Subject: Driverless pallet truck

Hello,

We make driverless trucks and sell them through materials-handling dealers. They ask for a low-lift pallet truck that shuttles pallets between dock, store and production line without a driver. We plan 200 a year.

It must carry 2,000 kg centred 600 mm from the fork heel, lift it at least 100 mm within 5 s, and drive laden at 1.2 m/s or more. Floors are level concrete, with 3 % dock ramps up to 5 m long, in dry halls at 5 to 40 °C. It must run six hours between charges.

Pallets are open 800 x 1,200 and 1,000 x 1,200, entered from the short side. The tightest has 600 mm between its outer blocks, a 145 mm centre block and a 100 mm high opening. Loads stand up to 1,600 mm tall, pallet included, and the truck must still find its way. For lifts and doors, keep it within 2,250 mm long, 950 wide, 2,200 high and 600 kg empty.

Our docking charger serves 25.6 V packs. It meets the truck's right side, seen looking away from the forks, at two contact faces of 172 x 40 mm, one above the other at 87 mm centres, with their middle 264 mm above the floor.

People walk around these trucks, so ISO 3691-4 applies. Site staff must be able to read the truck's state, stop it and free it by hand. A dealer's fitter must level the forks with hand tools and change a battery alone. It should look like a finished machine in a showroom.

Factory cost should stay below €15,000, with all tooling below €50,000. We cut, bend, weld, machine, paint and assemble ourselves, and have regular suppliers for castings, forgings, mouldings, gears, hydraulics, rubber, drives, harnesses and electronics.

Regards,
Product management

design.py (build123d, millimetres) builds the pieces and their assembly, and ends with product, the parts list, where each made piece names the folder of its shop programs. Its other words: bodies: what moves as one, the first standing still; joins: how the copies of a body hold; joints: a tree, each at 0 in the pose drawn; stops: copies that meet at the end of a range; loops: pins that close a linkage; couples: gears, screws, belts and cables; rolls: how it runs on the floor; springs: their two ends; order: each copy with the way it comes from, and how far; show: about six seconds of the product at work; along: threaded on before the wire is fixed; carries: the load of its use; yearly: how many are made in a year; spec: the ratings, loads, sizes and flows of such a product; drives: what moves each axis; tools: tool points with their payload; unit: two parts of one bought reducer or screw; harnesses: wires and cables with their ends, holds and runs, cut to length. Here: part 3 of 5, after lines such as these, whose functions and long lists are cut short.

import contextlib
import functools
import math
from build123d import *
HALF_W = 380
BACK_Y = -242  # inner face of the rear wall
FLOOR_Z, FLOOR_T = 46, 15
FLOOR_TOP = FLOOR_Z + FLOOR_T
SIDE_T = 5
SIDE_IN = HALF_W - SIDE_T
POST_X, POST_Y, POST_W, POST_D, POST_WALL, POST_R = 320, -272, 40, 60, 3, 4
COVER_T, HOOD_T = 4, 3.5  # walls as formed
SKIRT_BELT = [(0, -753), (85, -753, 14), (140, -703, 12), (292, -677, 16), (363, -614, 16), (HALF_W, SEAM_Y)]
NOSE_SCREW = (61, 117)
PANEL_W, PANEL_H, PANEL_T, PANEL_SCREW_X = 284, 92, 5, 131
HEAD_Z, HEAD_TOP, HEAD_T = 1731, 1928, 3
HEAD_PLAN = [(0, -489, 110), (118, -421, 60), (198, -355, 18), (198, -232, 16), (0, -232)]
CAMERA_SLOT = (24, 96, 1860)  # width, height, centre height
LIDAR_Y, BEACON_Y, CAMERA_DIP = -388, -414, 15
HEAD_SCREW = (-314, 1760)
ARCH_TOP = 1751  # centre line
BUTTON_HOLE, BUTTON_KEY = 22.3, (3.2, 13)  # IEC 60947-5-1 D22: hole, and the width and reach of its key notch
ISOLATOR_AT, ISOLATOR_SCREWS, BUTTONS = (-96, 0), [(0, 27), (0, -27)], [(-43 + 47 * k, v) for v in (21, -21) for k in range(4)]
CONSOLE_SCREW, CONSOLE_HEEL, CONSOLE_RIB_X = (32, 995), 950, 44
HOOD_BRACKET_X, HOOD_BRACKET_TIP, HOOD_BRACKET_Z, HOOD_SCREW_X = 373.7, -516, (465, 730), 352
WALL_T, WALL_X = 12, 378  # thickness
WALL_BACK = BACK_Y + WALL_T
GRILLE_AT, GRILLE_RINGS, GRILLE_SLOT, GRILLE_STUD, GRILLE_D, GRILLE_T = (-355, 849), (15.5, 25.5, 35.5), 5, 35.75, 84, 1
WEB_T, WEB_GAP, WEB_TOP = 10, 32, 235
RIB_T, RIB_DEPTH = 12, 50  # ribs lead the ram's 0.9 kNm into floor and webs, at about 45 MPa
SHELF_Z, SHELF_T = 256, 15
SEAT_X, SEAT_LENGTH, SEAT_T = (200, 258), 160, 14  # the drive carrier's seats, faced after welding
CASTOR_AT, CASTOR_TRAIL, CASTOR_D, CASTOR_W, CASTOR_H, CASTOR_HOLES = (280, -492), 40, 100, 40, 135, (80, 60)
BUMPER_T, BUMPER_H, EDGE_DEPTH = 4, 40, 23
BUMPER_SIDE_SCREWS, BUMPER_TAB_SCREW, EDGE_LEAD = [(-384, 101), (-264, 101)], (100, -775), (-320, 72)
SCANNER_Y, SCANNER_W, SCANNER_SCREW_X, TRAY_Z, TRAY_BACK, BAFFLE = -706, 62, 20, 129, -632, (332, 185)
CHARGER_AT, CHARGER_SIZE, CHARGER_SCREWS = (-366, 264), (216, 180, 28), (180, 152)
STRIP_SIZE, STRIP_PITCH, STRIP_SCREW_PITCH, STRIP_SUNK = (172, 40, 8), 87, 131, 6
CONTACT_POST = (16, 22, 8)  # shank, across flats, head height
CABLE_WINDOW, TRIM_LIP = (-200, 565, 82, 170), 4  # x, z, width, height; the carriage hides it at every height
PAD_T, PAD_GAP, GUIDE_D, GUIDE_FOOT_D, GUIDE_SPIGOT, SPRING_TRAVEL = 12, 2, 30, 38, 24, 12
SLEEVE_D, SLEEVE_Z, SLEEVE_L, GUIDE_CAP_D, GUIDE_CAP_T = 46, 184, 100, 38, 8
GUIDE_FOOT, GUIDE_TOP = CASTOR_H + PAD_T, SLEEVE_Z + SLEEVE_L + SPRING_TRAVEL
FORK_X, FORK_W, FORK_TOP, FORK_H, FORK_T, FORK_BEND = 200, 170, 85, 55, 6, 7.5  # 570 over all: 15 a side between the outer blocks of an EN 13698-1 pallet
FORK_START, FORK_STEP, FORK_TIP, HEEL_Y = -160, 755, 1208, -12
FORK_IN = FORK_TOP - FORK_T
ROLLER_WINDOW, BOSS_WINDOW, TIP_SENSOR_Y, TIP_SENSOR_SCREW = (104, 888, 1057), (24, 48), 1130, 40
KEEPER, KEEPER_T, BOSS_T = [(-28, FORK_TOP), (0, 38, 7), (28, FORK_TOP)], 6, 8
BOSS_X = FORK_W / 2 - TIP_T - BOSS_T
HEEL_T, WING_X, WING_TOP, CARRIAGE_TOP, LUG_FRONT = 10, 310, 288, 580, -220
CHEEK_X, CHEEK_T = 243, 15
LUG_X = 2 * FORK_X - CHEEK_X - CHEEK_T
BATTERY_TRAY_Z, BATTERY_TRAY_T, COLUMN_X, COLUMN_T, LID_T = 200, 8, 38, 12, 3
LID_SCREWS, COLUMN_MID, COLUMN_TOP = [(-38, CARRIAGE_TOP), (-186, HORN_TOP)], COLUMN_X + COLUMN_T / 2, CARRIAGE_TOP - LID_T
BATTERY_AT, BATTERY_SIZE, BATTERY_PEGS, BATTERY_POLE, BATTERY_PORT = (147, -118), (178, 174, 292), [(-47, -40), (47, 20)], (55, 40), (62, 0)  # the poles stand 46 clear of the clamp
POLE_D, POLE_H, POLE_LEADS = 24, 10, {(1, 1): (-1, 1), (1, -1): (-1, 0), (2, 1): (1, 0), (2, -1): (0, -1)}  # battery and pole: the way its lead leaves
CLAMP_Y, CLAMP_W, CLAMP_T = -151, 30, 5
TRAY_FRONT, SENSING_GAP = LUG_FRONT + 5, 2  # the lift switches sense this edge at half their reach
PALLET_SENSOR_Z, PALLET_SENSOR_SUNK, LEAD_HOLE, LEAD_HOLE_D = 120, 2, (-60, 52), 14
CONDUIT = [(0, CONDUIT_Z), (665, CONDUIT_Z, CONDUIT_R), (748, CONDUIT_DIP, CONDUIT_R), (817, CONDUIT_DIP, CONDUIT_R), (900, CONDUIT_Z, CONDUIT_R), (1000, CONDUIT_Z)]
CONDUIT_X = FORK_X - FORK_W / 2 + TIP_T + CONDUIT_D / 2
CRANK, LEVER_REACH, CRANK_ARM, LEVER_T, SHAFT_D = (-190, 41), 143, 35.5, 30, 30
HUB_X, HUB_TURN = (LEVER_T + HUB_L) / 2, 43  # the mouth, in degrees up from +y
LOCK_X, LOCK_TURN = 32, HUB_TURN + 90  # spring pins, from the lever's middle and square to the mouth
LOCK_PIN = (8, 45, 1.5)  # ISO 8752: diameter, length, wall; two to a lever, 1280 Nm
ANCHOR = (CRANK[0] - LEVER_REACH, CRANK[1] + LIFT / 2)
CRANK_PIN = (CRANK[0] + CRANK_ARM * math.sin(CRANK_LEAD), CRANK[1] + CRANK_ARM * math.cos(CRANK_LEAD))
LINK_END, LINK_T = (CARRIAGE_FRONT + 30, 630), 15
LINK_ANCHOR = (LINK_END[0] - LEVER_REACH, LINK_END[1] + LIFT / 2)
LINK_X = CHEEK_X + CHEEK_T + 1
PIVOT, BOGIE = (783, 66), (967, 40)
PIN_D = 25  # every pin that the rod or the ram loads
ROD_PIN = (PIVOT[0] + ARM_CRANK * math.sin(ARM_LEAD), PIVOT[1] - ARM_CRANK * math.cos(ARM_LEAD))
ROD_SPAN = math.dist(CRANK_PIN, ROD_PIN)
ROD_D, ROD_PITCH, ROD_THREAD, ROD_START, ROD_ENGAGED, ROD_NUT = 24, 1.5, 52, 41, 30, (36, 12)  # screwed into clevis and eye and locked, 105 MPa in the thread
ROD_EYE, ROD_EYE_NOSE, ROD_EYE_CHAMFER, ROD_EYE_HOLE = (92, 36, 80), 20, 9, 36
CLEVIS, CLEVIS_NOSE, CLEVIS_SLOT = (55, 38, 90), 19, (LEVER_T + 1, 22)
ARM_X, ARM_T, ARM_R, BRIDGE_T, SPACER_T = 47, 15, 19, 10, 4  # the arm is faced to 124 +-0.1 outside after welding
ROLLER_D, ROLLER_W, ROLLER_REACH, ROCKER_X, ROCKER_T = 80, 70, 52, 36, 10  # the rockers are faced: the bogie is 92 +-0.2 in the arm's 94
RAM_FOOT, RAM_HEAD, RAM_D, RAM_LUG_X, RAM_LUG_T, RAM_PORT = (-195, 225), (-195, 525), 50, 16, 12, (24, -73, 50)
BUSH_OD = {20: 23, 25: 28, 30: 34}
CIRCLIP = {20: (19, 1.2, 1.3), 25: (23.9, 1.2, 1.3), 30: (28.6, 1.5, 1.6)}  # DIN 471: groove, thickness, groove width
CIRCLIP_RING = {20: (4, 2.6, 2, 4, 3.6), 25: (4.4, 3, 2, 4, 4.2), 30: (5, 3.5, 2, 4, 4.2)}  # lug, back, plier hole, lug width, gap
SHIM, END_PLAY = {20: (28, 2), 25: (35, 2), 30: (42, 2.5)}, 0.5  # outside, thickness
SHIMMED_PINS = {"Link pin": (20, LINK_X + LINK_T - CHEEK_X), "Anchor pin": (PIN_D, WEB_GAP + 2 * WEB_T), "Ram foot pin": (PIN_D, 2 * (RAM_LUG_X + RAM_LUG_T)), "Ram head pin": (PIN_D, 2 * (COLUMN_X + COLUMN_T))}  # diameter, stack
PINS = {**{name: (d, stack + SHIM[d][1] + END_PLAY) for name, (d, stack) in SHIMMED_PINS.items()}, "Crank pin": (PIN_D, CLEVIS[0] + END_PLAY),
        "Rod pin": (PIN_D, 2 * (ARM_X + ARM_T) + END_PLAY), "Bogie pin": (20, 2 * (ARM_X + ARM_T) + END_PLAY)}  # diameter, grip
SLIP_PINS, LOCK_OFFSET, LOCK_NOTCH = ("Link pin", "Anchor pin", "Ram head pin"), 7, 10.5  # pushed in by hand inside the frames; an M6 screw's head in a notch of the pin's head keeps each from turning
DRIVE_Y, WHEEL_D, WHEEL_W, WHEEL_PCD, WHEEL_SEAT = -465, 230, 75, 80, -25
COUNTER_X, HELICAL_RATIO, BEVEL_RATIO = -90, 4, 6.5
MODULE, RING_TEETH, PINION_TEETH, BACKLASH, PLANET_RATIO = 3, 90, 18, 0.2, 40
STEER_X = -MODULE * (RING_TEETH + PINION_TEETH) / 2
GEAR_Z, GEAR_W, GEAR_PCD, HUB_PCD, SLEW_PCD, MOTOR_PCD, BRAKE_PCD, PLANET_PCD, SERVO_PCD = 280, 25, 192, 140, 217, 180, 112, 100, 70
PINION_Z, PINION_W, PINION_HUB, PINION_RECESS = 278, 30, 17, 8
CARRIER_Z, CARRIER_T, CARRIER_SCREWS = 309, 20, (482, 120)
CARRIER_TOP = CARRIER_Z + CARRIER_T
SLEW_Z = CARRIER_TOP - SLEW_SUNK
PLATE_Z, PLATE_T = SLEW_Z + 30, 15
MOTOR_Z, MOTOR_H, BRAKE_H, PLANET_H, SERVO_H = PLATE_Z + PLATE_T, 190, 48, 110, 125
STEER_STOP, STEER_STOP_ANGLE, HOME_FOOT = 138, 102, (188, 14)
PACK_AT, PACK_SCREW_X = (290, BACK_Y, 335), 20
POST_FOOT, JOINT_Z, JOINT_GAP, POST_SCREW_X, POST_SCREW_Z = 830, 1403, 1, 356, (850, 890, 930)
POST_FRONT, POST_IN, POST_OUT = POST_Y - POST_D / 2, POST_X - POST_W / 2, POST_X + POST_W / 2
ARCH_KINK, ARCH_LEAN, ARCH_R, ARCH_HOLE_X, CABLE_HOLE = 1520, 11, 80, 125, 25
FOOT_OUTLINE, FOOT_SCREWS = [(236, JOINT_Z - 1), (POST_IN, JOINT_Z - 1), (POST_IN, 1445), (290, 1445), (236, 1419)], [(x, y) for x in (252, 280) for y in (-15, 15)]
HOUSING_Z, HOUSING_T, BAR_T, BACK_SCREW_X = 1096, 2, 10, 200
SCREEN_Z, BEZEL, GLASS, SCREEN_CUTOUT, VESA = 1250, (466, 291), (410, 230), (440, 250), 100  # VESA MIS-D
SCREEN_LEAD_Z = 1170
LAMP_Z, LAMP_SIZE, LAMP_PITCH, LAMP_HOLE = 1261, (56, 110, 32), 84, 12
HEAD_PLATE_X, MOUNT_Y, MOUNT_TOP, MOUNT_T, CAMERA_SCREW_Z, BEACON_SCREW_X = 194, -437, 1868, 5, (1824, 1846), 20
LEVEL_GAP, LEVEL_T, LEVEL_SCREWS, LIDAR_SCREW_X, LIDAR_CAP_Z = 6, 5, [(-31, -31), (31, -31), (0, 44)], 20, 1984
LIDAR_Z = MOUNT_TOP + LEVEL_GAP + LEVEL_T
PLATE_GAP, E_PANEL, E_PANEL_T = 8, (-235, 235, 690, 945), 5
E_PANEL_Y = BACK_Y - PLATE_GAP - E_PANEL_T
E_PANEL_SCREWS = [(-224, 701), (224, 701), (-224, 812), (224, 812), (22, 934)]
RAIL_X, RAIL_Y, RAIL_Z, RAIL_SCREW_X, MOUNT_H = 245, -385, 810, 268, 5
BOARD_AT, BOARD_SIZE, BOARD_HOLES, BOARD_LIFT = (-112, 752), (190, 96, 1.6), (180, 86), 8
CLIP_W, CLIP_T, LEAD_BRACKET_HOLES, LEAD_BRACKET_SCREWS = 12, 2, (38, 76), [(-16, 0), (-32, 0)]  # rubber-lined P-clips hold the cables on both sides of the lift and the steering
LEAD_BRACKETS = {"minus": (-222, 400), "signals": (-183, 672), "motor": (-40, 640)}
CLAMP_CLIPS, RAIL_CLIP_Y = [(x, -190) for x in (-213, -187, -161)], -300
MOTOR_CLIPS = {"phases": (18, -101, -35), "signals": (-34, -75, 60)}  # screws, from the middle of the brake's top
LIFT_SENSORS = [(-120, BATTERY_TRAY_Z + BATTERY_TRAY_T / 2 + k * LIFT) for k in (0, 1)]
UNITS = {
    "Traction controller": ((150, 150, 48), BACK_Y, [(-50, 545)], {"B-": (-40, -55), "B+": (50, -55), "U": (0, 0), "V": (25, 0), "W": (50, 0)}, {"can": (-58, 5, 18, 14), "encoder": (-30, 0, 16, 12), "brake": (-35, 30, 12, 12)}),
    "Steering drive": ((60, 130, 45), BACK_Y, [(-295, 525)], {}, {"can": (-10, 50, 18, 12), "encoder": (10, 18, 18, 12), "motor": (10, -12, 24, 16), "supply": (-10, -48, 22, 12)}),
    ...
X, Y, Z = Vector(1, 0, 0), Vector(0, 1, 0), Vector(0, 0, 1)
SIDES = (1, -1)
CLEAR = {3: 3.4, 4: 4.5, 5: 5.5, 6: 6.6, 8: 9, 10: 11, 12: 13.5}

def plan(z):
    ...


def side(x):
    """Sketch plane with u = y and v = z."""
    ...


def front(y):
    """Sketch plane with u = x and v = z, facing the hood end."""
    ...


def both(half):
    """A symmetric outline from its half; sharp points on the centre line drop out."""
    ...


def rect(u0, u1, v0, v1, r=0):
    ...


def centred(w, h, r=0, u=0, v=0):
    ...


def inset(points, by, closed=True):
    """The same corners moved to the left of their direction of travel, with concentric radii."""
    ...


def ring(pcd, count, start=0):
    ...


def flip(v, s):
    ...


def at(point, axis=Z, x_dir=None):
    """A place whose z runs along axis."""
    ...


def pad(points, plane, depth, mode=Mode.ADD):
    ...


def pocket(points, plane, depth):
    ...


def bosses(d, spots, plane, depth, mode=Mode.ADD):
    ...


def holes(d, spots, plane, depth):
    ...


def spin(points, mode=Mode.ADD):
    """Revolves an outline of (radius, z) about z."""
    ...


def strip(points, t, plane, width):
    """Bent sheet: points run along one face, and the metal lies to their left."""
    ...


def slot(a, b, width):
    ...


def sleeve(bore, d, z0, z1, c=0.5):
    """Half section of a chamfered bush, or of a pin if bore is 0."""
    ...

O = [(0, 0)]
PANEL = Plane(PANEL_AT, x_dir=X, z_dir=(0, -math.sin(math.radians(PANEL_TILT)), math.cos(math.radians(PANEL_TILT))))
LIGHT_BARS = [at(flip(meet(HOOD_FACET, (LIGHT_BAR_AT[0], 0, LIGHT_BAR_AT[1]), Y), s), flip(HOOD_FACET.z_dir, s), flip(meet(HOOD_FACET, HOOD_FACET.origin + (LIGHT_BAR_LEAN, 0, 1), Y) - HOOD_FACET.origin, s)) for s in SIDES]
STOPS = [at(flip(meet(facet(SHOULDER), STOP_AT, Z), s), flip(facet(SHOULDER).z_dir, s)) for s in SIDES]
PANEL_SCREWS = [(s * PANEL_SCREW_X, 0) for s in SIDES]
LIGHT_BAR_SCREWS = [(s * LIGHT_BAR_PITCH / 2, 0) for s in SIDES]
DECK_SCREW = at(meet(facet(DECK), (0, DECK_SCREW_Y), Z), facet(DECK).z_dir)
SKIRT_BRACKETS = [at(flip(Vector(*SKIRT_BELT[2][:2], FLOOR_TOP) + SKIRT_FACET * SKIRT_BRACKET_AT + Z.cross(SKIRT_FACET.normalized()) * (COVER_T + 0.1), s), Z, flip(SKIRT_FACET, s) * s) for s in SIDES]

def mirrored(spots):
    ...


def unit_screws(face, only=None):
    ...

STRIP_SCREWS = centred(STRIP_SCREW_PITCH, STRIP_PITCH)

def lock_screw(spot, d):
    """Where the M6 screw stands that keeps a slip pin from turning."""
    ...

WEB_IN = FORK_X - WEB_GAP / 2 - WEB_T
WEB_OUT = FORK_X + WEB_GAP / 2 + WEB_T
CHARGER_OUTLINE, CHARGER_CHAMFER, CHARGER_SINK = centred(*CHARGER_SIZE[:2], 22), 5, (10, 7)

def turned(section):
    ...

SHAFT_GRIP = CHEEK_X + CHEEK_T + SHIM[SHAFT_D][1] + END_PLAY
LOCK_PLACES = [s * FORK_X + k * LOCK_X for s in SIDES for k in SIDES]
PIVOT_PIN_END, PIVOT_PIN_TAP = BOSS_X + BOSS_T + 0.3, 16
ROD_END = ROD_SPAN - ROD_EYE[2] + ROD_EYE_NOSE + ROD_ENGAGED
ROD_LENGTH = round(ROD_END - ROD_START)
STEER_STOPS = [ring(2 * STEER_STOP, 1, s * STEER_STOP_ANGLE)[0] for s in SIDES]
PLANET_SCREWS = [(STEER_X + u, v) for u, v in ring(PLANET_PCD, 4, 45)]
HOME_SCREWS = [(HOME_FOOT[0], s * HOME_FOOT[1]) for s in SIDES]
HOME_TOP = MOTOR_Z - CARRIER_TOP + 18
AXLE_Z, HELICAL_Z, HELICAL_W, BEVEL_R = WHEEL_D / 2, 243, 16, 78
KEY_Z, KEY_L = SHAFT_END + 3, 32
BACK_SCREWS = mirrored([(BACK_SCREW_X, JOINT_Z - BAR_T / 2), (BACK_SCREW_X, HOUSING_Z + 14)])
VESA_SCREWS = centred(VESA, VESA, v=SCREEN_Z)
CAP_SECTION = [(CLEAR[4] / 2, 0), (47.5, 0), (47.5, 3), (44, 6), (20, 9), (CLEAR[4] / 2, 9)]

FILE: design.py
def make_scanner():
    top = TRAY_Z - FLOOR_TOP + 3
    with BuildPart() as scanner:
        pad(centred(SCANNER_W, SCANNER_W, 6), plan(0), top)
        spin([(0, top), (26, top), (19, top + 46, 3), (0, top + 46)])
        bosses(16, mirrored([(14, 32)]), front(SCANNER_W / 2), 2, Mode.SUBTRACT)
        holes(5, mirrored([(SCANNER_SCREW_X, 0)]), plan(0), 14)
    return scanner.part


BARREL = [(11, 0), (11, -36), (0, -36)]  # M22 barrel with the contacts inside


def make_stop_button():
    return turned([(0, 30), (17, 29, 3), (18, 12), (13, 10), (14.5, 0), *BARREL])

def make_isolator_knob():
    return turned([(0, 56), (19, 55), (20, 53.5), (29, 53, 7), (30, 38, 2), (17, 30), (17, 0), *BARREL])


def make_isolator_body():
    with BuildPart() as body:
        bosses(32, O, plan(0), -12)
        pad(centred(56, 56, 6), plan(-12), -44)
        pad(slot(*ISOLATOR_SCREWS, 12), plan(0), -16)
        holes(22, O, plan(0), -31)
        holes(5, ISOLATOR_SCREWS, plan(0), -14)
        bosses(8, mirrored([(15, 0)]), plan(-56), -14)
    return body.part


def make_button_bezel():
    with BuildPart() as bezel:
        spin([(0, 8), (12, 8), (12, 12), (14.75, 12, 1.5), (14.75, 0), *BARREL])
        pad(rect(-1.4, 1.4, 0, BUTTON_KEY[1] - 0.3), plan(0), -3)  # the key keeps it from turning
    return bezel.part


def button_cap(height):
    return turned([(0, 8), (11.8, 8), (11.8, height, 3), (0, height)])


def make_selector_knob():
    with BuildPart() as knob:
        spin([(0, 8), (11.8, 8), (11.8, 16, 2), (0, 16)])
        pad(centred(7, 23, 3), plan(14), 12)
    return knob.part


def make_key_barrel():
    with BuildPart() as barrel:
        spin([(0, 8), (11.8, 8), (11.8, 20, 2), (0, 20)])
        pocket(centred(2.5, 11), plan(20), -8)
    return barrel.part


def make_tip_sensor():
    with BuildPart() as sensor:
        pad(centred(60, 66, 6), plan(0), -22)
        pad(centred(20, 2 * TIP_SENSOR_SCREW + 14, 5), plan(0), -5)
        bosses(56, O, plan(0), FORK_T - 1)
        holes(CLEAR[5], [(0, s * TIP_SENSOR_SCREW) for s in SIDES], plan(0), -5)
    return sensor.part


def make_barrel_sensor():
    return turned(sleeve(0, 12, -45, 0))


def make_battery():
    with BuildPart() as battery:
        pad(centred(*BATTERY_SIZE[:2], 8), plan(0), BATTERY_SIZE[2])
        chamfer(battery.edges().group_by(Axis.Z)[0], 6)
        bosses(POLE_D, mirrored([BATTERY_POLE]), plan(BATTERY_SIZE[2]), POLE_H)
        bosses(8, mirrored([BATTERY_POLE]), plan(BATTERY_SIZE[2]), 24)
        holes(8, BATTERY_PEGS, plan(0), 16)
        pocket(centred(76, 115, 10), plan(BATTERY_SIZE[2]), -36)
        pad(centred(18, 120), plan(BATTERY_SIZE[2]), -8)  # sunk carrying handle
        pad(centred(16, 12, 0, *BATTERY_PORT), plan(BATTERY_SIZE[2]), 2)  # data socket
    return battery.part


def make_pole_cover():  # clips on the pole's collar, over stud, nut and lug
    with BuildPart() as cover:
        spin([(0, 0), (POLE_D / 2 + 2, 0), (POLE_D / 2 + 2, 28, 3), (0, 28)])
        pad(both([(11, 0), (11, 24, 6)]), side(0), 32)
        holes(POLE_D, O, plan(0), 26)
        pocket(both([(9, 0), (9, 22, 4)]), side(0), 32)
    return cover.part


GRILLE_STUDS = [(s * GRILLE_STUD, s * GRILLE_STUD) for s in SIDES]


def make_weld_stud():
    return turned([(0, -20), (5, -20), (5, -19), (2, -19), (2, 0), (0, 0)])


def make_fan():
    with BuildPart() as fan:
        pad(centred(80, 80, 4), plan(0), 15)
        holes(76, O, plan(0), 15)
        bosses(32, O, plan(0), 13)  # the fixed hub shuts the grille's middle hole
        with BuildSketch(plan(0)):
            with PolarLocations(26, 7):
                Rectangle(26, 8)
        extrude(amount=3)
        holes(CLEAR[4], GRILLE_STUDS, plan(0), 15)
        holes(11, GRILLE_STUDS, plan(0), 1.5)
    return fan.part


def make_speaker():
    with BuildPart() as speaker:
        pad(centred(84, 84, 6), plan(0), 15)
        spin([(0, 15), (38, 15), (24, 26), (24, 38), (0, 38)])
        spin([(0, 0), (37, 0), (10, 13), (0, 10)], Mode.SUBTRACT)
        holes(CLEAR[4], GRILLE_STUDS, plan(0), 15)
        holes(11, GRILLE_STUDS, plan(0), 1.5)
    return speaker.part


def make_tie_mount():
    with BuildPart() as mount:
        pad(centred(19, 19, 2), plan(0), 1.5)
        pad(centred(9, 9), plan(0), MOUNT_H)
        pocket(rect(-2.5, 2.5, 1.5, 3.5), front(10), 20)
    return mount.part


def make_electrical_panel():
    with BuildPart() as panel:
        pad(rect(*E_PANEL, 6), front(E_PANEL_Y), -E_PANEL_T)
        for d, spots in ((CLEAR[5], E_PANEL_SCREWS), (5, unit_screws(E_PANEL_Y)), (3, BOARD_POSTS)):
            holes(d, spots, front(E_PANEL_Y), -E_PANEL_T)
    return panel.part


def make_cable_rail():
    with BuildPart() as rail:
        half = [(RAIL_X, RAIL_Y, 6), (RAIL_X, BACK_Y - 3, 3), (RAIL_SCREW_X + 12, BACK_Y - 3)]
        strip([(-p[0], *p[1:]) for p in half[::-1]] + half, 3, plan(RAIL_Z - 8), 16)
        holes(CLEAR[5], mirrored([(RAIL_SCREW_X, RAIL_Z)]), front(BACK_Y), 3)
        holes(5, [(RAIL_CLIP_Y, RAIL_Z)], side(-RAIL_X), 3)
    return rail.part


def make_lead_bracket():
    with BuildPart() as bracket:
        strip([(LEAD_BRACKET_SCREWS[1][0] - 9, 0), (3, 0, 6), (3, LEAD_BRACKET_HOLES[1] + 20)], 3, front(12), 24)
        holes(CLEAR[5], LEAD_BRACKET_SCREWS, plan(0), 3)
        holes(5, [(0, z) for z in LEAD_BRACKET_HOLES], side(0), 3)
    return bracket.part


def make_motor_cable_bracket():  # turns with the motor
    (down_x, down_y, low), (up_x, up_y, high) = MOTOR_CLIPS.values()
    with BuildPart() as bracket:
        pad(both([(60, -66, 10), (60, -18, 4), (41, -18, 2), (41, -50, 6)]), plan(0), 3)
        strip([(-60, 3), (down_y, 3, 6), (down_y, low - 10)], 3, side(-8), down_x + 18)
        strip([(up_y - 3, high + 10), (up_y - 3, 0, 6), (-60, 0)], 3, side(up_x - 10), 30)
        holes(CLEAR[6], ring(BRAKE_PCD, 3, 90)[1:], plan(0), 3)
        holes(5, [(down_x, low)], front(down_y), -3)
        holes(5, [(up_x, high)], front(up_y), 3)
    return bracket.part


def clip_eye(d):
    """The middle of a P-clip's eye, from its screw."""
    return -d / 2 - CLIP_T - 6.5, d / 2 + CLIP_T


def cable_clip(d):
    with BuildPart() as clip:
        bosses(d + 2 * CLIP_T, [clip_eye(d)], front(CLIP_W / 2), CLIP_W)
        pad(rect(clip_eye(d)[0], 5.5, -CLIP_W / 2, CLIP_W / 2), plan(0), CLIP_T)
        holes(d, [clip_eye(d)], front(CLIP_W / 2), CLIP_W)
        holes(CLEAR[5], O, plan(0), CLIP_T)
    return clip.part


def make_window_trim():
    window = centred(*CABLE_WINDOW[2:], 20, *CABLE_WINDOW[:2])
    with BuildPart() as trim:
        pad(inset(window, -TRIM_LIP), front(WALL_BACK + 1.5), 1.5)
        pad(window, front(WALL_BACK), WALL_T)
        pad(inset(window, -TRIM_LIP), front(BACK_Y), 1.5)
        pocket(inset(window, 2), front(WALL_BACK + 1.5), WALL_T + 3)
    return trim.part


BOARD_SCREWS = centred(*BOARD_HOLES) + [(0, s * BOARD_HOLES[1] / 2) for s in SIDES]
BOARD_POSTS = [(BOARD_AT[0] + u, BOARD_AT[1] + v) for u, v in BOARD_SCREWS]


def make_io_board():
    with BuildPart() as board:
        pad(centred(*BOARD_SIZE[:2]), plan(0), BOARD_SIZE[2])
        holes(3.2, BOARD_SCREWS, plan(0), BOARD_SIZE[2])
    return board.part


def unit(name):
    """A bought electrical unit: its case on a two-hole foot, with studs and socket collars."""
    (w, h, d), _, _, studs, sockets = UNITS[name]
    with BuildPart() as case:
        pad(centred(w, h, 4), plan(0), d)
        chamfer(case.edges().group_by(Axis.Z)[-1], 1.5)
        pad(centred(w + 26, h, 4), plan(0), 4)
        holes(CLEAR[5], mirrored([(w / 2 + 7, 0)]), plan(0), 4)
        if studs:
            bosses(8, list(studs.values()), plan(d), 14)
        for u, v, width, height in sockets.values():
            pad(centred(width, height, 0, u, v), plan(d - 2), 4)
        if name in ("Computer", "DC converter"):
            with BuildSketch(plan(d)):
                with Locations((0, h / 2 - 15)), GridLocations(8, 0, w // 8 - 1, 1):
                    Rectangle(4, 36)
            extrude(amount=-10, mode=Mode.SUBTRACT)  # cooling fins
    return case.part


# ======== Standard parts
SCREW_KINDS = {"Cap screw": "ISO4762", "Button screw": "ISO7380", "Sunk screw": "ISO10642"}
WELD_NUTS = {4: (9, 3.5), 5: (10, 4), 6: (11, 5), 8: (14, 6.5)}  # DIN 929: across flats, height
CAP_HEAD = {3: 5.5, 4: 7, 5: 8.5, 6: 10, 8: 13, 10: 16, 12: 18}
BUTTON_HEAD = {4: 7.6, 5: 9.5, 6: 10.5, 8: 14, 10: 17.5}


def screw(name):
    kind, size = name.rsplit(" M", 1)
    d, length = map(int, size.split("x"))
    if kind == "Cap screw":
        head = [(d / 2, 0), (CAP_HEAD[d] / 2, 0), (CAP_HEAD[d] / 2, 0.9 * d), (CAP_HEAD[d] / 2 - 0.1 * d, d), (0, d)]
    elif kind == "Button screw":
        head = [(d / 2, 0), (BUTTON_HEAD[d] / 2, 0), (BUTTON_HEAD[d] / 2, 0.1 * d), (0.4 * BUTTON_HEAD[d], 0.36 * d), (0.42 * d, 0.55 * d), (0, 0.55 * d)]
    else:
        head = [(d / 2, -0.62 * d), (1.12 * d, 0), (0, 0)]
    with BuildPart() as piece:
        spin([(0, -length), (d / 2 - 0.5, -length), (d / 2, 0.5 - length), *head])
        pocket(ring(d * (0.9 if kind == "Cap screw" else 0.68), 6), plan(head[-1][1]), -0.45 * d)
    return piece.part


def nut(d, flats, height):
    with BuildPart() as piece:
        pad(ring(flats / math.cos(math.pi / 6), 6), plan(0), height)
        holes(d, O, plan(0), height)
    return piece.part


def make_spring_pin():
    d, length, wall = LOCK_PIN
    with BuildPart() as pin:
        with Locations((0, 0, -length / 2)):
            Cylinder(d / 2, length)
            chamfer(pin.edges().filter_by(GeomType.CIRCLE), 1.8, wall / 2)
            Cylinder(d / 2 - wall, length, mode=Mode.SUBTRACT)
        pocket(centred(0.96, d, v=-d / 2), plan(0), -length)
    return pin.part


def collar(bore, d, length):
    return turned(rect(bore / 2, d / 2, 0, length))


def shim(d):
    return collar(d + 0.1, *SHIM[d])


UP = (Align.CENTER, Align.CENTER, Align.MIN)


def bush(bore, length):
    d = BUSH_OD[bore]
    lead = 1 if d - bore > 2 else 0.6
    with BuildPart() as wrapped:
        Cylinder(d / 2, length, align=UP)
        chamfer(wrapped.edges().filter_by(GeomType.CIRCLE), lead, lead * math.tan(math.radians(20)), reference=wrapped.faces().filter_by(GeomType.CYLINDER)[0])
        Cylinder(bore / 2, 3 * length, mode=Mode.SUBTRACT)
        chamfer(wrapped.edges().filter_by(GeomType.CIRCLE).filter_by(lambda e: abs(e.radius - bore / 2) < 0.01), 0.1 * (d - bore))
        with Locations((0, -d / 2, 0)):
            Box(0.1 + 0.008 * d, d, 3 * length, mode=Mode.SUBTRACT)  # the joint
    return wrapped.part


def circlip(d):
    (groove, t, _), (lug, back, hole, wide, gap) = CIRCLIP[d], CIRCLIP_RING[d]
    inner, eye = groove / 2, (gap + wide) / 2
    with BuildPart() as clip:
        with BuildSketch() as flat:
            with Locations((0, 0.2 * back)):
                Circle(inner + 0.8 * back)
            with Locations(*mirrored([(eye, -0.6 * inner)])):
                Rectangle(wide, inner + lug, align=(Align.CENTER, Align.MAX))
            Circle(inner + lug, mode=Mode.INTERSECT)
            Circle(inner, mode=Mode.SUBTRACT)
            Rectangle(gap, inner + 2 * lug, align=(Align.CENTER, Align.MAX), mode=Mode.SUBTRACT)
            fillet(flat.vertices(), 0.15 * back)
            with Locations(*mirrored([(eye, -math.sqrt((inner + lug - hole) ** 2 - eye ** 2))])):
                Circle(hole / 2, mode=Mode.SUBTRACT)  # for the pliers
        extrude(amount=t)
    return clip.part


def make_board_standoff():
    with BuildPart() as post:
        Cylinder(0.59 * 5.5, BOARD_LIFT, align=UP)
        chamfer(post.edges().filter_by(GeomType.CIRCLE), 0.44)
        pad(ring(5.5 / math.cos(math.pi / 6), 6, 30), plan(0), BOARD_LIFT, Mode.INTERSECT)
        holes(3, O, plan(BOARD_LIFT), -6)
        bosses(2.35, O, plan(0), -0.75)
        bosses(3, O, plan(-0.75), -5.25)
        chamfer(post.edges().group_by(Axis.Z)[0], 0.3)
    return post.part


# ======== Fitting: where each copy goes, on which link, and in what order
# Every screw and nut is set with medium-strength thread locker, the live studs excepted.
PLACES, BODIES, JOINS, BENCHES = {}, {"chassis": []}, [], [[]]
HOME = Pos()


def xyz(v):
    return [round(c, 4) + 0.0 for c in Vector(v)]


def copies(name, places=HOME, body="chassis", to=None, by="weld"):
    """Places copies of a piece on a link, joined to another copy if one is named, and gives their names."""
    places, earlier = places if isinstance(places, list) else [places], PLACES.setdefault(name, [])
    names = [f"{name}-{len(earlier) + k + 1}" for k in range(len(places))]
    earlier += places
    BODIES.setdefault(body, []).extend(names)
    JOINS.extend([copy, to, by] for copy in names if to)
    return names


def body_of(copy):
    return next(name for name, members in BODIES.items() if copy in members)


def put(names, way=Z, travel=100):
    BENCHES[-1].append({"put": names, "from": xyz(way), "travel": travel} if BENCHES[-1] else {"put": names})
    return names[0]


def bring(names, *path):
    """Puts copies in along several straight moves, given from their place outward."""
    BENCHES[-1].append({"put": names, "path": [xyz(move) for move in path]})
    return names[0]


def fit(name, places=HOME, way=None, travel=100, **words):
    """Puts copies in, each along its own axis unless a way is given."""
    names, ways = copies(name, places, **words), {}
    for copy, place in zip(names, PLACES[name][-len(names):]):
        ways.setdefault(tuple(xyz(way or Plane(place).z_dir)), []).append(copy)
    for axis, alike in ways.items():
        put(alike, axis, travel)
    return names[0]


def on(place, spots, z=0):
    return [place * Pos(*spot, z) for spot in spots]


def under(place, spots, z=0):
    return [place * Pos(*spot, z) * Rot(180, 0, 0) for spot in spots]


def plates(x, t):
    """The left and right places of a plate that is drawn from x = 0 to t."""
    return [Pos(x, 0, 0), Pos(-x - t, 0, 0)]


@contextlib.contextmanager
def bench(name, *path):
    """What is fitted inside is built aside, and then brought in along the path."""
    BENCHES.append([])
    yield
    BENCHES[0].append({"group": name, "steps": BENCHES.pop()})
    bring(["@" + name], *path)


def press_bush(bore, length, mouths, **words):
    fit(f"Bush {bore}x{length}", [mouth * Pos(0, 0, -length) for mouth in (mouths if isinstance(mouths, list) else [mouths])], by="press", **words)


def weld_nuts(d, places, to):
    fit(f"Weld nut M{d}", places, travel=20, to=to)


def pinned(name, x, spot, s, eye, *way_out):
    """A headed pin that goes into its eye from x toward s, and what secures it."""
    d, grip = PINS[name]
    place, body = at((x, *spot), X * s), body_of(eye)
    pin = bring(copies(name, place, body, None if name in SLIP_PINS else eye, "press"), X * -s * (grip + 6), *way_out)
    if name in SHIMMED_PINS:
        fit(f"Shim {d}", place * Pos(0, 0, SHIMMED_PINS[name][1]), travel=9, body=body)
    fit(f"Circlip {d}", place * Pos(0, 0, grip + 0.05), travel=6, body=body, to=pin, by="snap")
    if name in SLIP_PINS:
        bring(copies("Cap screw M6x8", at((x, *lock_screw(spot, d)), X * -s), body), X * -s * 30, *way_out)


def fit_chassis():
    floor = fit("Floor plate")
    rear = fit("Rear wall", to=floor)
    fit("Ram rib", plates(RAM_LUG_X, RIB_T), -Y, to=rear)
    rib = fit("Wall rib", to=rear)
    fit("Frame web", plates(WEB_IN, WEB_T), to=rear)
    fit("Frame side", plates(WEB_OUT - WEB_T, WEB_T), to=rear)
    JOINS.extend([f"{name}-{k}", other, "weld"] for name, others in (("Ram rib", (floor, rib)), ("Frame web", (floor, rib)), ("Frame side", (floor,))) for other in others for k in (1, 2))
    fit("Link lug", plates(CHEEK_X, CHEEK_T), -Y, to=rear)
    fit("Ram lug", plates(RAM_LUG_X, RAM_LUG_T), Y, to=rear)
    # The pin bores are reamed in line now, while both sides of the frame are open.
    walls = [fit(name, place, X * s, to=rear) for name, place, s in zip(("Left wall", "Right wall"), plates(SIDE_IN, SIDE_T), SIDES)]
    for k, s, wall, place in zip((1, 2), SIDES, walls, (Pos(0, 0, SHELF_Z), Pos(0, 0, SHELF_Z + SHELF_T) * Rot(0, 180, 0))):
        shelf = fit("Castor shelf", place, Z, to=wall)
        JOINS.extend([[wall, floor, "weld"], [shelf, f"Frame side-{k}", "weld"]])
        fit("Guide sleeve", Pos(flip((*CASTOR_AT, SLEEVE_Z), s)), to=shelf)
        fit("Carrier seat", at((0, DRIVE_Y, CARRIER_Z - SEAT_T), Z, X * s), to=f"Frame side-{k}")
    for wall, s in zip(walls, SIDES):
        weld_nuts(8, [at((s * SIDE_IN, *spot), X * -s) for spot in BUMPER_SIDE_SCREWS], wall)
    with bench("scanner bay", Z * 150):
        tray = fit("Scanner tray", to=floor)
        weld_nuts(5, under(NOSE, mirrored([NOSE_SCREW]), -COVER_T - 3), tray)
        JOINS.append([fit("Scanner baffle", way=Y, to=floor), tray, "weld"])
    for wall, name, place in zip(walls, ("Speaker", "Fan"), GRILLES):
        fit("Weld stud", on(place, GRILLE_STUDS, 20), to=wall)
        fit(name, place)
        fit("Nut M4", on(place, GRILLE_STUDS, 15))
        fit("Grille", under(place, O, -SIDE_T), to=wall, by="glue")


def fit_castors():
    for k, s, hand in zip((1, 2), SIDES, HANDS):
        place, axle, plunger = Pos(flip(CASTOR_AT, s)), at(flip(CASTOR_AXLE, s), X), {"body": f"{hand} plunger"}
        press_bush(GUIDE_D, 15, on(place, O, SLEEVE_Z + SLEEVE_L) + under(place, O, SLEEVE_Z), to=f"Guide sleeve-{k}")
        with bench(f"{hand} castor set", Z * -260):
            foot = fit("Castor pad", at(flip((*CASTOR_AT, CASTOR_H), s), Z, X * s), **plunger)
            fit("Guide column", on(place, O, GUIDE_FOOT), to=foot, **plunger)
            put(copies("Castor plate", place, **plunger) + copies("Castor fork", place, f"{hand} castor") + copies("Castor hub", axle, f"{hand} castor wheel") + copies("Castor tyre", axle, f"{hand} castor wheel"), -Z, 120)
            fit("Cap screw M8x16", under(place, centred(*CASTOR_HOLES), CASTOR_H - 6), **plunger)
            fit("Castor spring", on(place, O, GUIDE_FOOT), travel=160)
        fit("Spring cap", on(place, O, GUIDE_TOP), **plunger)
        fit("Cap screw M10x30", on(place, O, GUIDE_TOP + GUIDE_CAP_T), **plunger)


def fit_electrics():
    wall = front(BACK_Y).location
    bring(copies("Power pack", Pos(PACK_AT)), X * 20, Z * 170, Y * -500)
    fit("Button screw M10x30", under(wall, [(PACK_AT[0] + s * PACK_SCREW_X, PACK_AT[2]) for s in SIDES], -WALL_T))
    fit("Panel spacer", on(wall, E_PANEL_SCREWS))
    fit("Electrical panel", way=-Y)
    fit("Cap screw M5x20", on(wall, E_PANEL_SCREWS, PLATE_GAP + E_PANEL_T))
    for name, (_, face, spots, *_) in UNITS.items():
        way_out = OVER_THE_SHELF if spots[-1][1] < SHELF_Z else OFF_THE_WALL
        bring(copies(name, on(front(face).location, spots)), *way_out)
        bring(copies("Cap screw M5x10", on(front(face).location, unit_screws(face, name), 4)), *way_out)
    fit("Window trim", way=-Y, travel=20)
    for bracket in on(wall, LEAD_BRACKETS.values()):
        fit("Lead bracket", bracket)
        fit("Cap screw M5x10", on(bracket, LEAD_BRACKET_SCREWS, 3))
    panel = front(E_PANEL_Y).location
    fit("Board standoff", on(panel, BOARD_POSTS))
    fit("IO board", on(panel, [BOARD_AT], BOARD_LIFT))
    fit("Cap screw M3x6", on(panel, BOARD_POSTS, BOARD_LIFT + BOARD_SIZE[2]))
    fit("Proximity switch", under(wall, LIFT_SENSORS, BACK_Y - TRAY_FRONT + SENSING_GAP), -Y)
    fit("Sensor nut", on(wall, LIFT_SENSORS))
    fit("Scanner", SCANNER)
    fit("Cap screw M5x25", under(SCANNER, mirrored([(SCANNER_SCREW_X, 0)]), -FLOOR_T))
    with bench("charging contact", X * -60):
        fit("Charging plate", CHARGER)
        fit("Charging strip", on(CHARGER, [(0, s * STRIP_PITCH / 2) for s in SIDES], CHARGER_SIZE[2] - STRIP_SUNK))
        fit("Sunk screw M8x50", on(CHARGER, STRIP_SCREWS, CHARGER_SIZE[2] - STRIP_SUNK + STRIP_SIZE[2]))
        fit("Contact post", under(CHARGER, STRIP_SCREWS))
    fit("Cap screw M5x30", on(CHARGER, centred(*CHARGER_SCREWS), CHARGER_SIZE[2] - CHARGER_SINK[1]))


def fit_drive():
    head, wheel = {"body": "steering head"}, {"body": "drive wheel"}
    top, slew, steer = DRIVE * Pos(0, 0, CARRIER_TOP), DRIVE * Pos(0, 0, SLEW_Z), DRIVE * Pos(STEER_X, 0, CARRIER_TOP)
    mesh = Rot(0, 0, 180 / PINION_TEETH)
    with bench("drive unit", Z * 200, Y * -500):
        plate = fit("Drive carrier", DRIVE * Pos(0, 0, CARRIER_Z))
        fit("Steering stop", on(DRIVE, STEER_STOPS, CARRIER_Z), to=plate, by="press")
        put(copies("Slewing outer ring", slew) + copies("Slewing inner ring", slew, **head))
        fit("Cap screw M8x30", on(slew, ring(SLEW_PCD, 8, 22.5), 18))
        with bench("wheel gear", Z * -120):
            put(copies("Gearbox case", DRIVE, **head) + copies("Gearbox input", DRIVE, "traction rotor") + copies("Gearbox countershaft", DRIVE * Pos(COUNTER_X, 0), "countershaft") + copies("Gearbox output", AXLE, **wheel))
            put(copies("Drive wheel hub", AXLE, **wheel) + copies("Drive tyre", AXLE, **wheel), X, 160)
            fit("Cap screw M10x30", on(AXLE, ring(WHEEL_PCD, 5), WHEEL_SEAT + 15), **wheel)
            fit("Ring gear", DRIVE * Pos(0, 0, GEAR_Z), **head)
            fit("Sunk screw M8x40", on(DRIVE, ring(GEAR_PCD, 6), GEAR_Z + GEAR_W), **head)
        fit("Motor plate", DRIVE * Pos(0, 0, PLATE_Z), **head)
        fit("Sunk screw M8x60", on(MOTOR, ring(HUB_PCD, 6, 30)), **head)
        put(copies("Traction stator", MOTOR, **head) + copies("Traction rotor", MOTOR, "traction rotor"))
        fit("Cap screw M8x25", on(MOTOR, ring(MOTOR_PCD, 4, 45), 12), **head)
        put(copies("Brake body", on(MOTOR, O, MOTOR_H), **head) + copies("Brake disc", on(MOTOR, O, MOTOR_H), "traction rotor"))
        fit("Motor cable bracket", BRAKE_TOP, **head)
        fit("Cap screw M6x60", on(BRAKE_TOP, ring(BRAKE_PCD, 3, 90)[:1]), **head)
        fit("Cap screw M6x65", on(BRAKE_TOP, ring(BRAKE_PCD, 3, 90)[1:], 3), **head)
        fit("Traction encoder", on(MOTOR, O, MOTOR_H + BRAKE_H), **head)
        fit("Cap screw M4x10", on(MOTOR, ring(72, 2), MOTOR_H + BRAKE_H + 3), **head)
        with bench("steering gear", Z * 80):
            put(copies("Planetary case", steer) + copies("Planetary input", steer, "steering rotor") + copies("Planetary output", steer * mesh, "pinion"))
            fit("Key", steer * mesh * at((6.5, 0, KEY_Z + KEY_L / 2), X, Z), body="pinion")
            pinion = DRIVE * Pos(STEER_X, 0, PINION_Z) * mesh
            fit("Steering pinion", pinion, -Z, body="pinion")
            fit("End washer", under(pinion, O, PINION_RECESS), body="pinion")
            fit("Button screw M8x16", under(pinion, O, PINION_RECESS - 2), body="pinion")
            put(copies("Steering stator", on(steer, O, PLANET_H)) + copies("Steering rotor", on(steer, O, PLANET_H), "steering rotor"))
            fit("Cap screw M5x16", on(steer, ring(SERVO_PCD, 4, 45), PLANET_H + 8))
        fit("Cap screw M6x20", on(top, PLANET_SCREWS, 10))
        fit("Home bracket", top)
        fit("Cap screw M5x10", on(top, HOME_SCREWS, 3))
        fit("Proximity switch", under(MOTOR, [(STEER_STOP, 0)], SENSING_GAP), Z)
        fit("Sensor nut", on(top, [(STEER_STOP, 0)], HOME_TOP))
    fit("Cap screw M12x35", on(top, centred(*CARRIER_SCREWS)))
    fit("Cable rail", way=-Y)
    fit("Cap screw M5x10", on(front(BACK_Y).location, mirrored([(RAIL_SCREW_X, RAIL_Z)]), 3))


def across(x, spot, half):
    """Two places on a cross axis, half to each side of x and facing outward."""
    return [at((x + s * half, *spot), X * s) for s in SIDES]


def fit_running_gear(s, hand):
    x, arm, bogie, rod = s * FORK_X, {"body": f"{hand} arm"}, {"body": f"{hand} bogie"}, {"body": f"{hand} rod"}
    line = at((x, *CRANK_PIN), Vector(0, *ROD_PIN) - Vector(0, *CRANK_PIN))
    with bench(f"{hand} running gear", Z * -140):
        bridge = fit("Arm bridge", Pos(x, 0), **arm)
        cheeks = {k: fit("Arm plate", Pos(x, 0) * place, X * k, to=bridge, **arm) for k, place in zip(SIDES, plates(ARM_X, ARM_T))}
        for k, mouth in zip(SIDES, across(x, PIVOT, ARM_X + ARM_T)):
            press_bush(PIN_D, ARM_T, mouth, to=cheeks[k], **arm)
        with bench(f"{hand} roller pair", Z * -80):
            for k, place in zip(SIDES, plates(ROCKER_X, ROCKER_T)):
                rocker = fit("Rocker", Pos(x, *BOGIE) * place, X * k, **bogie)
                press_bush(20, 10, at((x + k * (ROCKER_X + ROCKER_T), *BOGIE), X * k), to=rocker, **bogie)
                if k < 0:
                    JOINS.extend([axle, rocker, "press"] for axle in axles)
                    break
                axles = []
                for end, y in ROLLERS.items():
                    spot, body = (y, BOGIE[1]), f"{hand} {end} roller"
                    faces = [place * Pos(0, 0, -14) for place in across(x, spot, ROLLER_W / 2)]
                    axles.append(fit("Roller axle", at((x, *spot), X), -X, to=rocker, by="press", **bogie))
                    fit("Shim ring", faces[0] * Pos(0, 0, 14), -X, 90, **bogie)
                    with bench(body + " set", X * -90):
                        roller = fit("Load roller", at((x, *spot), X), body=body)
                        for face in faces:
                            put(copies("Bearing outer ring", face, body, roller, "press") + copies("Bearing inner ring", face, **bogie), Plane(face).z_dir)
                    fit("Shim ring", faces[1] * Pos(0, 0, 14), **bogie)
        pinned("Bogie pin", x + s * (ARM_X + ARM_T), BOGIE, -s, cheeks[s])
        with bench(f"{hand} pull rod", Z * -80):
            fit("Pull rod", line * Pos(0, 0, ROD_END - ROD_LENGTH), **rod)
            fit("Rod nut", line * Pos(0, 0, ROD_END - ROD_ENGAGED - ROD_NUT[1]), **rod)
            eye = fit("Rod eye", line * Pos(0, 0, ROD_SPAN), **rod)
            press_bush(PIN_D, 20, across(x, ROD_PIN, ROD_EYE[0] / 2), to=eye, **rod)  # at the ends, so that the pull bears close to the arm plates
            fit("Left-hand rod nut", line * Pos(0, 0, CLEVIS[2] - CLEVIS_NOSE), -Plane(line).z_dir, **rod)
            clevis = fit("Clevis", line, -Plane(line).z_dir, **rod)
            with bench(f"{hand} lever", Y * -80):
                lever = fit("Crank lever", Pos(x, 0), body="crank")
                for k in SIDES:
                    fit("Crank hub", at((x + k * HUB_X, *CRANK), X) * Rot(0, 0, HUB_TURN) * Rot(0 if k > 0 else 180, 0, 0), X * k, body="crank", to=lever)
                for spot in (CRANK_PIN, ANCHOR):
                    press_bush(PIN_D, LEVER_T, at((x + LEVER_T / 2, *spot), X), body="crank", to=lever)
            pinned("Crank pin", x + s * CLEVIS[0] / 2, CRANK_PIN, -s, clevis)
        pinned("Rod pin", x - s * (ARM_X + ARM_T), ROD_PIN, s, cheeks[-s])
    fit("Pivot spacer", across(x, PIVOT, BOSS_X - SPACER_T - END_PLAY), Z, body="forks")
    fit("Shim 25", across(x, PIVOT, BOSS_X - SPACER_T - END_PLAY - SHIM[PIN_D][1]), Z, body="forks")
    fit("Pivot pin", at((x, *PIVOT), X * s), travel=FORK_W + 10, body="forks")
    fit("Pivot keeper", [at((x + k * PIVOT_PIN_END, *PIVOT), X * k, Y * k) for k in SIDES], body="forks")
    fit("Sunk screw M6x16", across(x, PIVOT, PIVOT_PIN_END + KEEPER_T), body="forks")

def fit_forks():
    forks = {"body": "forks"}
    put(copies("Ram barrel", Pos(0, *RAM_FOOT), "ram barrel") + copies("Ram rod", Pos(0, *RAM_FOOT), "ram rod"), Y, 120)
    pinned("Ram foot pin", RAM_LUG_X + RAM_LUG_T, RAM_FOOT, -1, "Ram lug-1")
    with bench("fork frame", Y * 220):
        heel = fit("Heel plate", **forks)
        for s in SIDES:
            blade = fit("Fork blade", Pos(s * FORK_X, 0), -Z, to=heel, **forks)
            tip = [fit(name, Pos(s * FORK_X, 0), -Z, to=blade, **forks) for name in ("Left tip cheek", "Right tip cheek", "Fork nose")]
            for cheek, place in zip(tip, plates(BOSS_X, BOSS_T)):
                JOINS.append([fit("Pivot boss", Pos(s * FORK_X, 0) * place, -Z, to=cheek, **forks), blade, "weld"])
            JOINS.append([fit("Fork conduit", Pos(s * CONDUIT_X, 0), -Z, to=blade, **forks), tip[s > 0], "weld"])
        fit("Crank lug", plates(LUG_X, CHEEK_T), -Y, 220, to=heel, **forks)
        tray = fit("Battery tray", way=-Y, travel=220, to=heel, **forks)
        fit("Column rib", plates(COLUMN_X, COLUMN_T), -Z, 200, to=heel, **forks)
        member = fit("Cross member", way=-Y, to=tray, **forks)
        JOINS.extend([f"{name}-{k}", member, "weld"] for name in ("Crank lug", "Column rib") for k in (1, 2))
        fit("Column plate", plates(COLUMN_X, COLUMN_T), to=heel, **forks)
        # The ram head's bores are reamed in line now, before the cheeks close the sides.
        fit("Carriage cheek", plates(CHEEK_X, CHEEK_T), -Y, 220, to=heel, **forks)
        JOINS.extend([f"{name}-{k}", f"Fork blade-{k}", "weld"] for name in ("Carriage cheek", "Crank lug") for k in (1, 2))
        JOINS.extend([f"{name}-{k}", tray, "weld"] for name in ("Carriage cheek", "Crank lug", "Column plate", "Column rib") for k in (1, 2))
        for number, s, hand in zip((1, 2), SIDES, HANDS):
            fit("Fork grommet", at((s * (FORK_X - FORK_W / 2), *LEAD_HOLE), X * -s), travel=12, **forks)
            fit("Conduit bush", [at((s * CONDUIT_X, *CONDUIT[0]), -Y), at((s * CONDUIT_X, *CONDUIT[-1]), Y)], travel=8, to=f"Fork conduit-{number}", by="press", **forks)
            fit_running_gear(s, hand)
            sensor = Pos(s * FORK_X, TIP_SENSOR_Y, FORK_IN)
            fit("Tip sensor", sensor, -Z, **forks)
            fit("Cap screw M5x10", under(sensor, [(0, k * TIP_SENSOR_SCREW) for k in SIDES], -5), **forks)
        for k, s in enumerate(SIDES):
            outer, inner = across(s * FORK_X, CRANK, CHEEK_X + CHEEK_T - FORK_X)[::s]
            press_bush(30, 15, outer, to=f"Carriage cheek-{k + 1}", **forks)
            press_bush(30, 15, inner, to=f"Crank lug-{k + 1}", **forks)
        fit("Crank shaft", at((0, *CRANK), X), travel=2 * SHAFT_GRIP + 10, body="crank")
        fit("Shim 30", across(0, CRANK, CHEEK_X + CHEEK_T + END_PLAY), travel=9, body="crank")
        fit("Circlip 30", across(0, CRANK, SHAFT_GRIP + 0.05), travel=6, body="crank", to="Crank shaft-1", by="snap")
        for k, x in enumerate(LOCK_PLACES):
            fit("Spring pin", at((x, *CRANK), X) * Rot(0, 0, LOCK_TURN) * at((-LOCK_PIN[1] / 2, 0, 0), -X), body="crank", to=f"Crank hub-{k + 1}", by="press")
        fit("Pallet sensor", PALLET_SENSOR, **forks)
        fit("Sensor nut", under(PALLET_SENSOR, O, PALLET_SENSOR_SUNK - HEEL_T), **forks)
    pinned("Ram head pin", COLUMN_X + COLUMN_T, RAM_HEAD, -1, "Column plate-1")
    for k, s, hand, place in zip((1, 2), SIDES, HANDS, plates(LINK_X, LINK_T)):
        pinned("Anchor pin", s * WEB_IN, ANCHOR, s, f"Frame web-{k}", Z * 150, Y * -500)
        with bench(f"{hand} upper link", Y * 200):
            link = fit("Upper link", place, body=f"{hand} link")
            press_bush(20, 15, [at((s * (LINK_X + LINK_T), *spot), X * s) for spot in (LINK_ANCHOR, LINK_END)], body=f"{hand} link", to=link)
        pinned("Link pin", s * CHEEK_X, LINK_ANCHOR, s, f"Link lug-{k}")
        pinned("Link pin", s * CHEEK_X, LINK_END, s, f"Carriage cheek-{k}")
    for k, hand, place in zip((1, 2), HANDS, BATTERIES):
        with bench(f"{hand} battery", Z * 470):
            battery = fit("Battery", place, **forks)
            # The poles are covered before the clamp goes in; the fitter lifts one cover at a time to bolt its lug on.
            fit("Pole cover", [place * at((s * BATTERY_POLE[0], BATTERY_POLE[1], BATTERY_SIZE[2]), Z, POLE_LEADS[k, s]) for s in SIDES], to=battery, by="clamp", **forks)
            fit("Cap screw M8x12", under(place, BATTERY_PEGS), **forks)
    fit("Battery clamp", travel=170, **forks)
    fit("Button screw M6x16", on(HOME, mirrored([(COLUMN_MID, CLAMP_Y)]), COLUMN_TOP + CLAMP_T), **forks)


def fit_gantry():
    back, head = front(BACK_Y).location, Pos(0, LIDAR_Y, MOUNT_TOP)
    with bench("screen frame", Z * 200):
        bar = fit("Cross bar")
        housing = fit("Screen housing", way=-Y, to=bar)
        weld_nuts(4, on(back, BACK_SCREWS[1::2], 2 * HOUSING_T), housing)
        for s in SIDES:
            post = fit("Post", at((s * POST_X, POST_Y), Z, X * s), X * s, to=bar)
            JOINS.append([post, housing, "weld"])
            fit("Post lug", Pos(s * POST_SCREW_X, 0), X * s, to=post)
        fit("Lamp grommet", POST_LAMPS, travel=10)
        fit("Cable grommet", across(0, (POST_Y, SCREEN_LEAD_Z), -POST_IN), travel=10)
    fit("Cap screw M8x20", under(back, mirrored([(POST_SCREW_X, z) for z in POST_SCREW_Z]), -WALL_T))
    put(copies("Screen", SCREEN) + copies("Screen glass", SCREEN, to="Screen-1", by="glue"), -Y)
    with bench("arch and head", Z * 80):
        arch = fit("Arch")
        for s in SIDES:
            fit("Arch foot", at((0, POST_Y), Z, X * s), X * -s, to=arch)
        plate = fit("Head plate", way=-Y, to=arch)
        weld_nuts(5, across(0, HEAD_SCREW, 3 - HEAD_PLATE_X), plate)
        fit("Lidar bracket", to=plate)
        fit("Cable grommet", on(HOME, mirrored([(ARCH_HOLE_X, POST_Y)]), ARCH_TOP + POST_W / 2), travel=10)
        put(copies("Beacon base", BEACON) + copies("Beacon lens", BEACON), -Z)
        fit("Washer M4", on(BEACON, mirrored([(BEACON_SCREW_X, 0)]), 3))
        fit("Cap screw M4x12", on(BEACON, mirrored([(BEACON_SCREW_X, 0)]), 3.8))
        fit("Camera", CAMERA)
        fit("Cap screw M4x12", under(CAMERA, [(0, z - CAMERA_SLOT[2]) for z in CAMERA_SCREW_Z], -MOUNT_T))
        fit("Levelling buffer", on(head, LEVEL_SCREWS))
        with bench("lidar set", Z * 40):
            fit("Levelling plate", head * Pos(0, 0, LEVEL_GAP))
            fit("Lidar", LIDAR)
            fit("Cap screw M4x12", under(LIDAR, mirrored([(LIDAR_SCREW_X, 0)]), -LEVEL_T))
        fit("Cap screw M4x16", on(LIDAR, LEVEL_SCREWS))
    fit("Cap screw M8x16", on(HOME, mirrored([(x, POST_Y + y) for x, y in FOOT_SCREWS]), JOINT_Z + 3))


def fit_trim():
    back, panel = front(BACK_Y).location, PANEL.location
    with bench("console set", Z * 20, Y * -420):
        bracket = fit("Console bracket")
        weld_nuts(6, on(back, mirrored([CONSOLE_SCREW]), 3) + under(DECK_SCREW, O, -COVER_T - 3), bracket)
        weld_nuts(5, under(panel, PANEL_SCREWS, -COVER_T - 3), bracket)
        fit("Console rib", plates(CONSOLE_RIB_X, 3), -Z, to=bracket)
        fit("Console", way=Z - Y, travel=160)
        fit("Button plate", panel)
        fit("Button screw M5x20", on(panel, PANEL_SCREWS, PANEL_T))
        fit("Large washer", DECK_SCREW)
        fit("Button screw M6x16", on(DECK_SCREW, O, 1.6))
        fit("Isolator body", ISOLATOR, -PANEL.z_dir, 40)
        fit("Button screw M5x20", on(ISOLATOR, ISOLATOR_SCREWS, COVER_T + PANEL_T))
        fit("Isolator knob", on(panel, [ISOLATOR_AT], PANEL_T))
        for kind, spot in zip(BUTTON_KINDS, BUTTONS):
            put(copies(kind, on(panel, [spot], PANEL_T)) + copies(kind + " cap", on(panel, [spot], PANEL_T)), PANEL.z_dir)
        fit("Panel nut", under(panel, BUTTONS), travel=40)
    fit("Cap screw M6x20", under(back, mirrored([CONSOLE_SCREW]), -WALL_T))
    with bench("skirt set", Y * -260):
        skirt = fit("Skirt")
        for hand, place in zip(HANDS, SKIRT_BRACKETS):
            with bench(f"{hand} skirt bracket", Y * 100):
                weld_nuts(6, on(place, [(0, 20)], 3), fit("Skirt bracket", place, to=skirt, by="glue"))
    fit("Button screw M5x12", on(NOSE, mirrored([NOSE_SCREW])))
    fit("Cap screw M6x25", [under(place, [(0, 20)], -FLOOR_T)[0] for place in SKIRT_BRACKETS])
    with bench("bumper", Y * -660):
        band = fit("Bumper band")
        for name in ("Bumper tab", "Left bumper bracket", "Right bumper bracket"):
            fit(name, to=band)
        fit("Safety edge", to=band, by="glue")
    fit("Button screw M6x12", on(HOME, mirrored([BUMPER_TAB_SCREW]), FLOOR_TOP + BUMPER_T))
    fit("Button screw M8x16", [place for spot in BUMPER_SIDE_SCREWS for place in across(0, spot, HALF_W + 3)])


def fit_covers():
    back = front(BACK_Y).location
    bring(copies("Nut M8", under(CHARGER, STRIP_SCREWS[::3], -CONTACT_POST[2] - 2.2)), X * 20, Y * 50, Z * 160, Y * -500)  # clamp the charging leads' lugs
    fit("Battery lid", body="forks", travel=90)
    fit("Button screw M6x12", [Pos(s * COLUMN_MID, *spot) for s in SIDES for spot in LID_SCREWS], body="forks")
    fit("Screen back", way=Y)
    fit("Button screw M4x10", under(back, BACK_SCREWS + VESA_SCREWS))
    for lamp in POST_LAMPS:
        fit("Post lamp", lamp)
        fit("Cap screw M3x16", on(lamp, [(0, s * LAMP_PITCH / 2) for s in SIDES], 12))
    fit("Head shell", travel=260)
    fit("Button screw M5x12", across(0, HEAD_SCREW, HEAD_PLAN[2][0] - 0.5))
    fit("Lidar cap", Pos(0, LIDAR_Y, LIDAR_CAP_Z))
    fit("Button screw M4x16", Pos(0, LIDAR_Y, LIDAR_CAP_Z + CAP_SECTION[-1][1]))
    with bench("hood set", Y * -460):
        hood = fit("Hood")
        for s, hand, bar, stop in zip(SIDES, HANDS, LIGHT_BARS, STOPS):
            for level, z in zip(("lower", "upper"), HOOD_BRACKET_Z):
                with bench(f"{level} {hand} hood bracket", Y * 100):
                    weld_nuts(6, on(back, [(s * HOOD_SCREW_X, z)], 3), fit("Hood bracket", at((0, 0, z), Z * s, X * s), to=hood, by="glue"))
            fit("Light bar", bar)
            fit("Button screw M4x20", on(bar, LIGHT_BAR_SCREWS, 10))
            fit("Nut M4", under(bar, LIGHT_BAR_SCREWS, -HOOD_T - 0.2), travel=20)
            fit("Stop button", stop)
            fit("Panel nut", under(stop, O, -HOOD_T), travel=40)
    fit("Cap screw M6x20", under(back, mirrored([(HOOD_SCREW_X, z) for z in HOOD_BRACKET_Z]), -WALL_T))


OFF_THE_WALL = (Y * -100, Z * 60, Y * -400)  # over the carrier's seats
OVER_THE_SHELF = (Y * -78, Z * 230, Y * -420)
HANDS, ROLLERS = ("left", "right"), {"inner": BOGIE[0] - ROLLER_REACH, "outer": BOGIE[0] + ROLLER_REACH}
BUTTON_KINDS = ["Green button", "Black button", "Black button", "Black button", "Green button", "Amber button", "Selector", "Key switch"]
DRIVE, MOTOR, AXLE = Pos(0, DRIVE_Y), Pos(0, DRIVE_Y, MOTOR_Z), at((0, DRIVE_Y, AXLE_Z), X)
BRAKE_TOP = MOTOR * Pos(0, 0, MOTOR_H + BRAKE_H)
NOSE = front(SKIRT_BELT[0][1]).location
CASTOR_AXLE = (CASTOR_AT[0], CASTOR_AT[1] - CASTOR_TRAIL, CASTOR_D / 2)
GRILLES, POST_LAMPS = across(0, GRILLE_AT, -SIDE_IN)[::-1], across(0, (POST_Y, LAMP_Z), POST_OUT)
SCANNER, CHARGER, PALLET_SENSOR = Pos(0, SCANNER_Y, FLOOR_TOP), at((-HALF_W, *CHARGER_AT), -X), at((0, HEEL_Y - PALLET_SENSOR_SUNK, PALLET_SENSOR_Z), Y)
BATTERIES = [Pos(flip((*BATTERY_AT, BATTERY_TRAY_Z + BATTERY_TRAY_T), s)) for s in SIDES]
SCREEN, CAMERA = at((0, POST_FRONT, SCREEN_Z), -Y), at((0, MOUNT_Y, CAMERA_SLOT[2]), -Y)
BEACON, LIDAR, ISOLATOR = Pos(0, BEACON_Y, HEAD_Z), Pos(0, LIDAR_Y, LIDAR_Z), PANEL.location * Pos(*ISOLATOR_AT, -COVER_T)
fit_chassis()
fit_electrics()
fit_castors()
fit_forks()
fit_drive()
fit_gantry()
fit_trim()


# ======== Wiring
# PACK  25.6 V from two 12.8 V 150 Ah batteries in series, each fused at 125 A, straight to the isolator, which parts them from everything.
# B+    25.6 V behind the isolator, to the main contactor and to the feed stud of fuse block 1. Ways: 1, 63 A charging contactor; 2, 10 A DC converter,
#       which the key switch turns on; 3, 10 A wake-up diode; 4, 5 A precharge.
#       Through the diode the charger feeds a flat or switched-off truck; on the charger's side 16 mm2 runs up to a 10 A fuse of its own.
#       The precharge runs through a contact of the safety controller, which closes it for a second before the main contactor, and then through the resistor.
# DRIVE 25.6 V behind the main contactor, to the feed stud of fuse block 2. Ways: 1, 80 A traction controller (motor, brake); 2, 25 A steering drive (motor);
#       3, 5 A precharge; 4, 63 A pump contactor (pump motor). Lifting and driving take turns.
#       The traction phases carry 55 A laden on the level, 80 A at the rated torque, which is held for minutes, and 200 A for seconds.
# +24V  8 A from the DC converter, each way fused at 3 A: computer (screen, camera and attitude sensor on USB), Ethernet switch (lidar on PoE),
#       safety controller, scanner, fan, the I/O board (buttons, six sensors, lamps, speaker, lowering valve, pump and charging coils),
#       and the isolated logic side of both drives with their encoders, which so stay alive through every stop. Its GND is the return of STO and CAN.
# CAN runs from the computer through the safety controller to both drives, which send it safe speed, direction and steering angle; it picks the scanner's field by these, and stops the truck above 0.3 m/s forks first.
#       A second CAN brings the batteries' charge and temperature to the computer.
# Both leads of the brake's coil pass force-guided contacts of the safety controller, which reads them back: the brake falls in whatever its driver does.
# The scanner stops the truck by STO and these contacts, and cuts the pump and valve coils. The stop buttons, the safety edge and the isolator's auxiliary contact
#       also drop the precharge, the charging contactor and the main contactor, whose mirror contact is watched, and latch until the amber button resets them.
#       With the selector at manual, holding the lower green button lets the truck creep away from what presses the edge.
HARNESSES = []
LAST_WELDED = {**dict.fromkeys(("Floor plate", "Rear wall", "Right wall", "Frame side"), "@scanner bay"), "Heel plate": "Carriage cheek-1"}
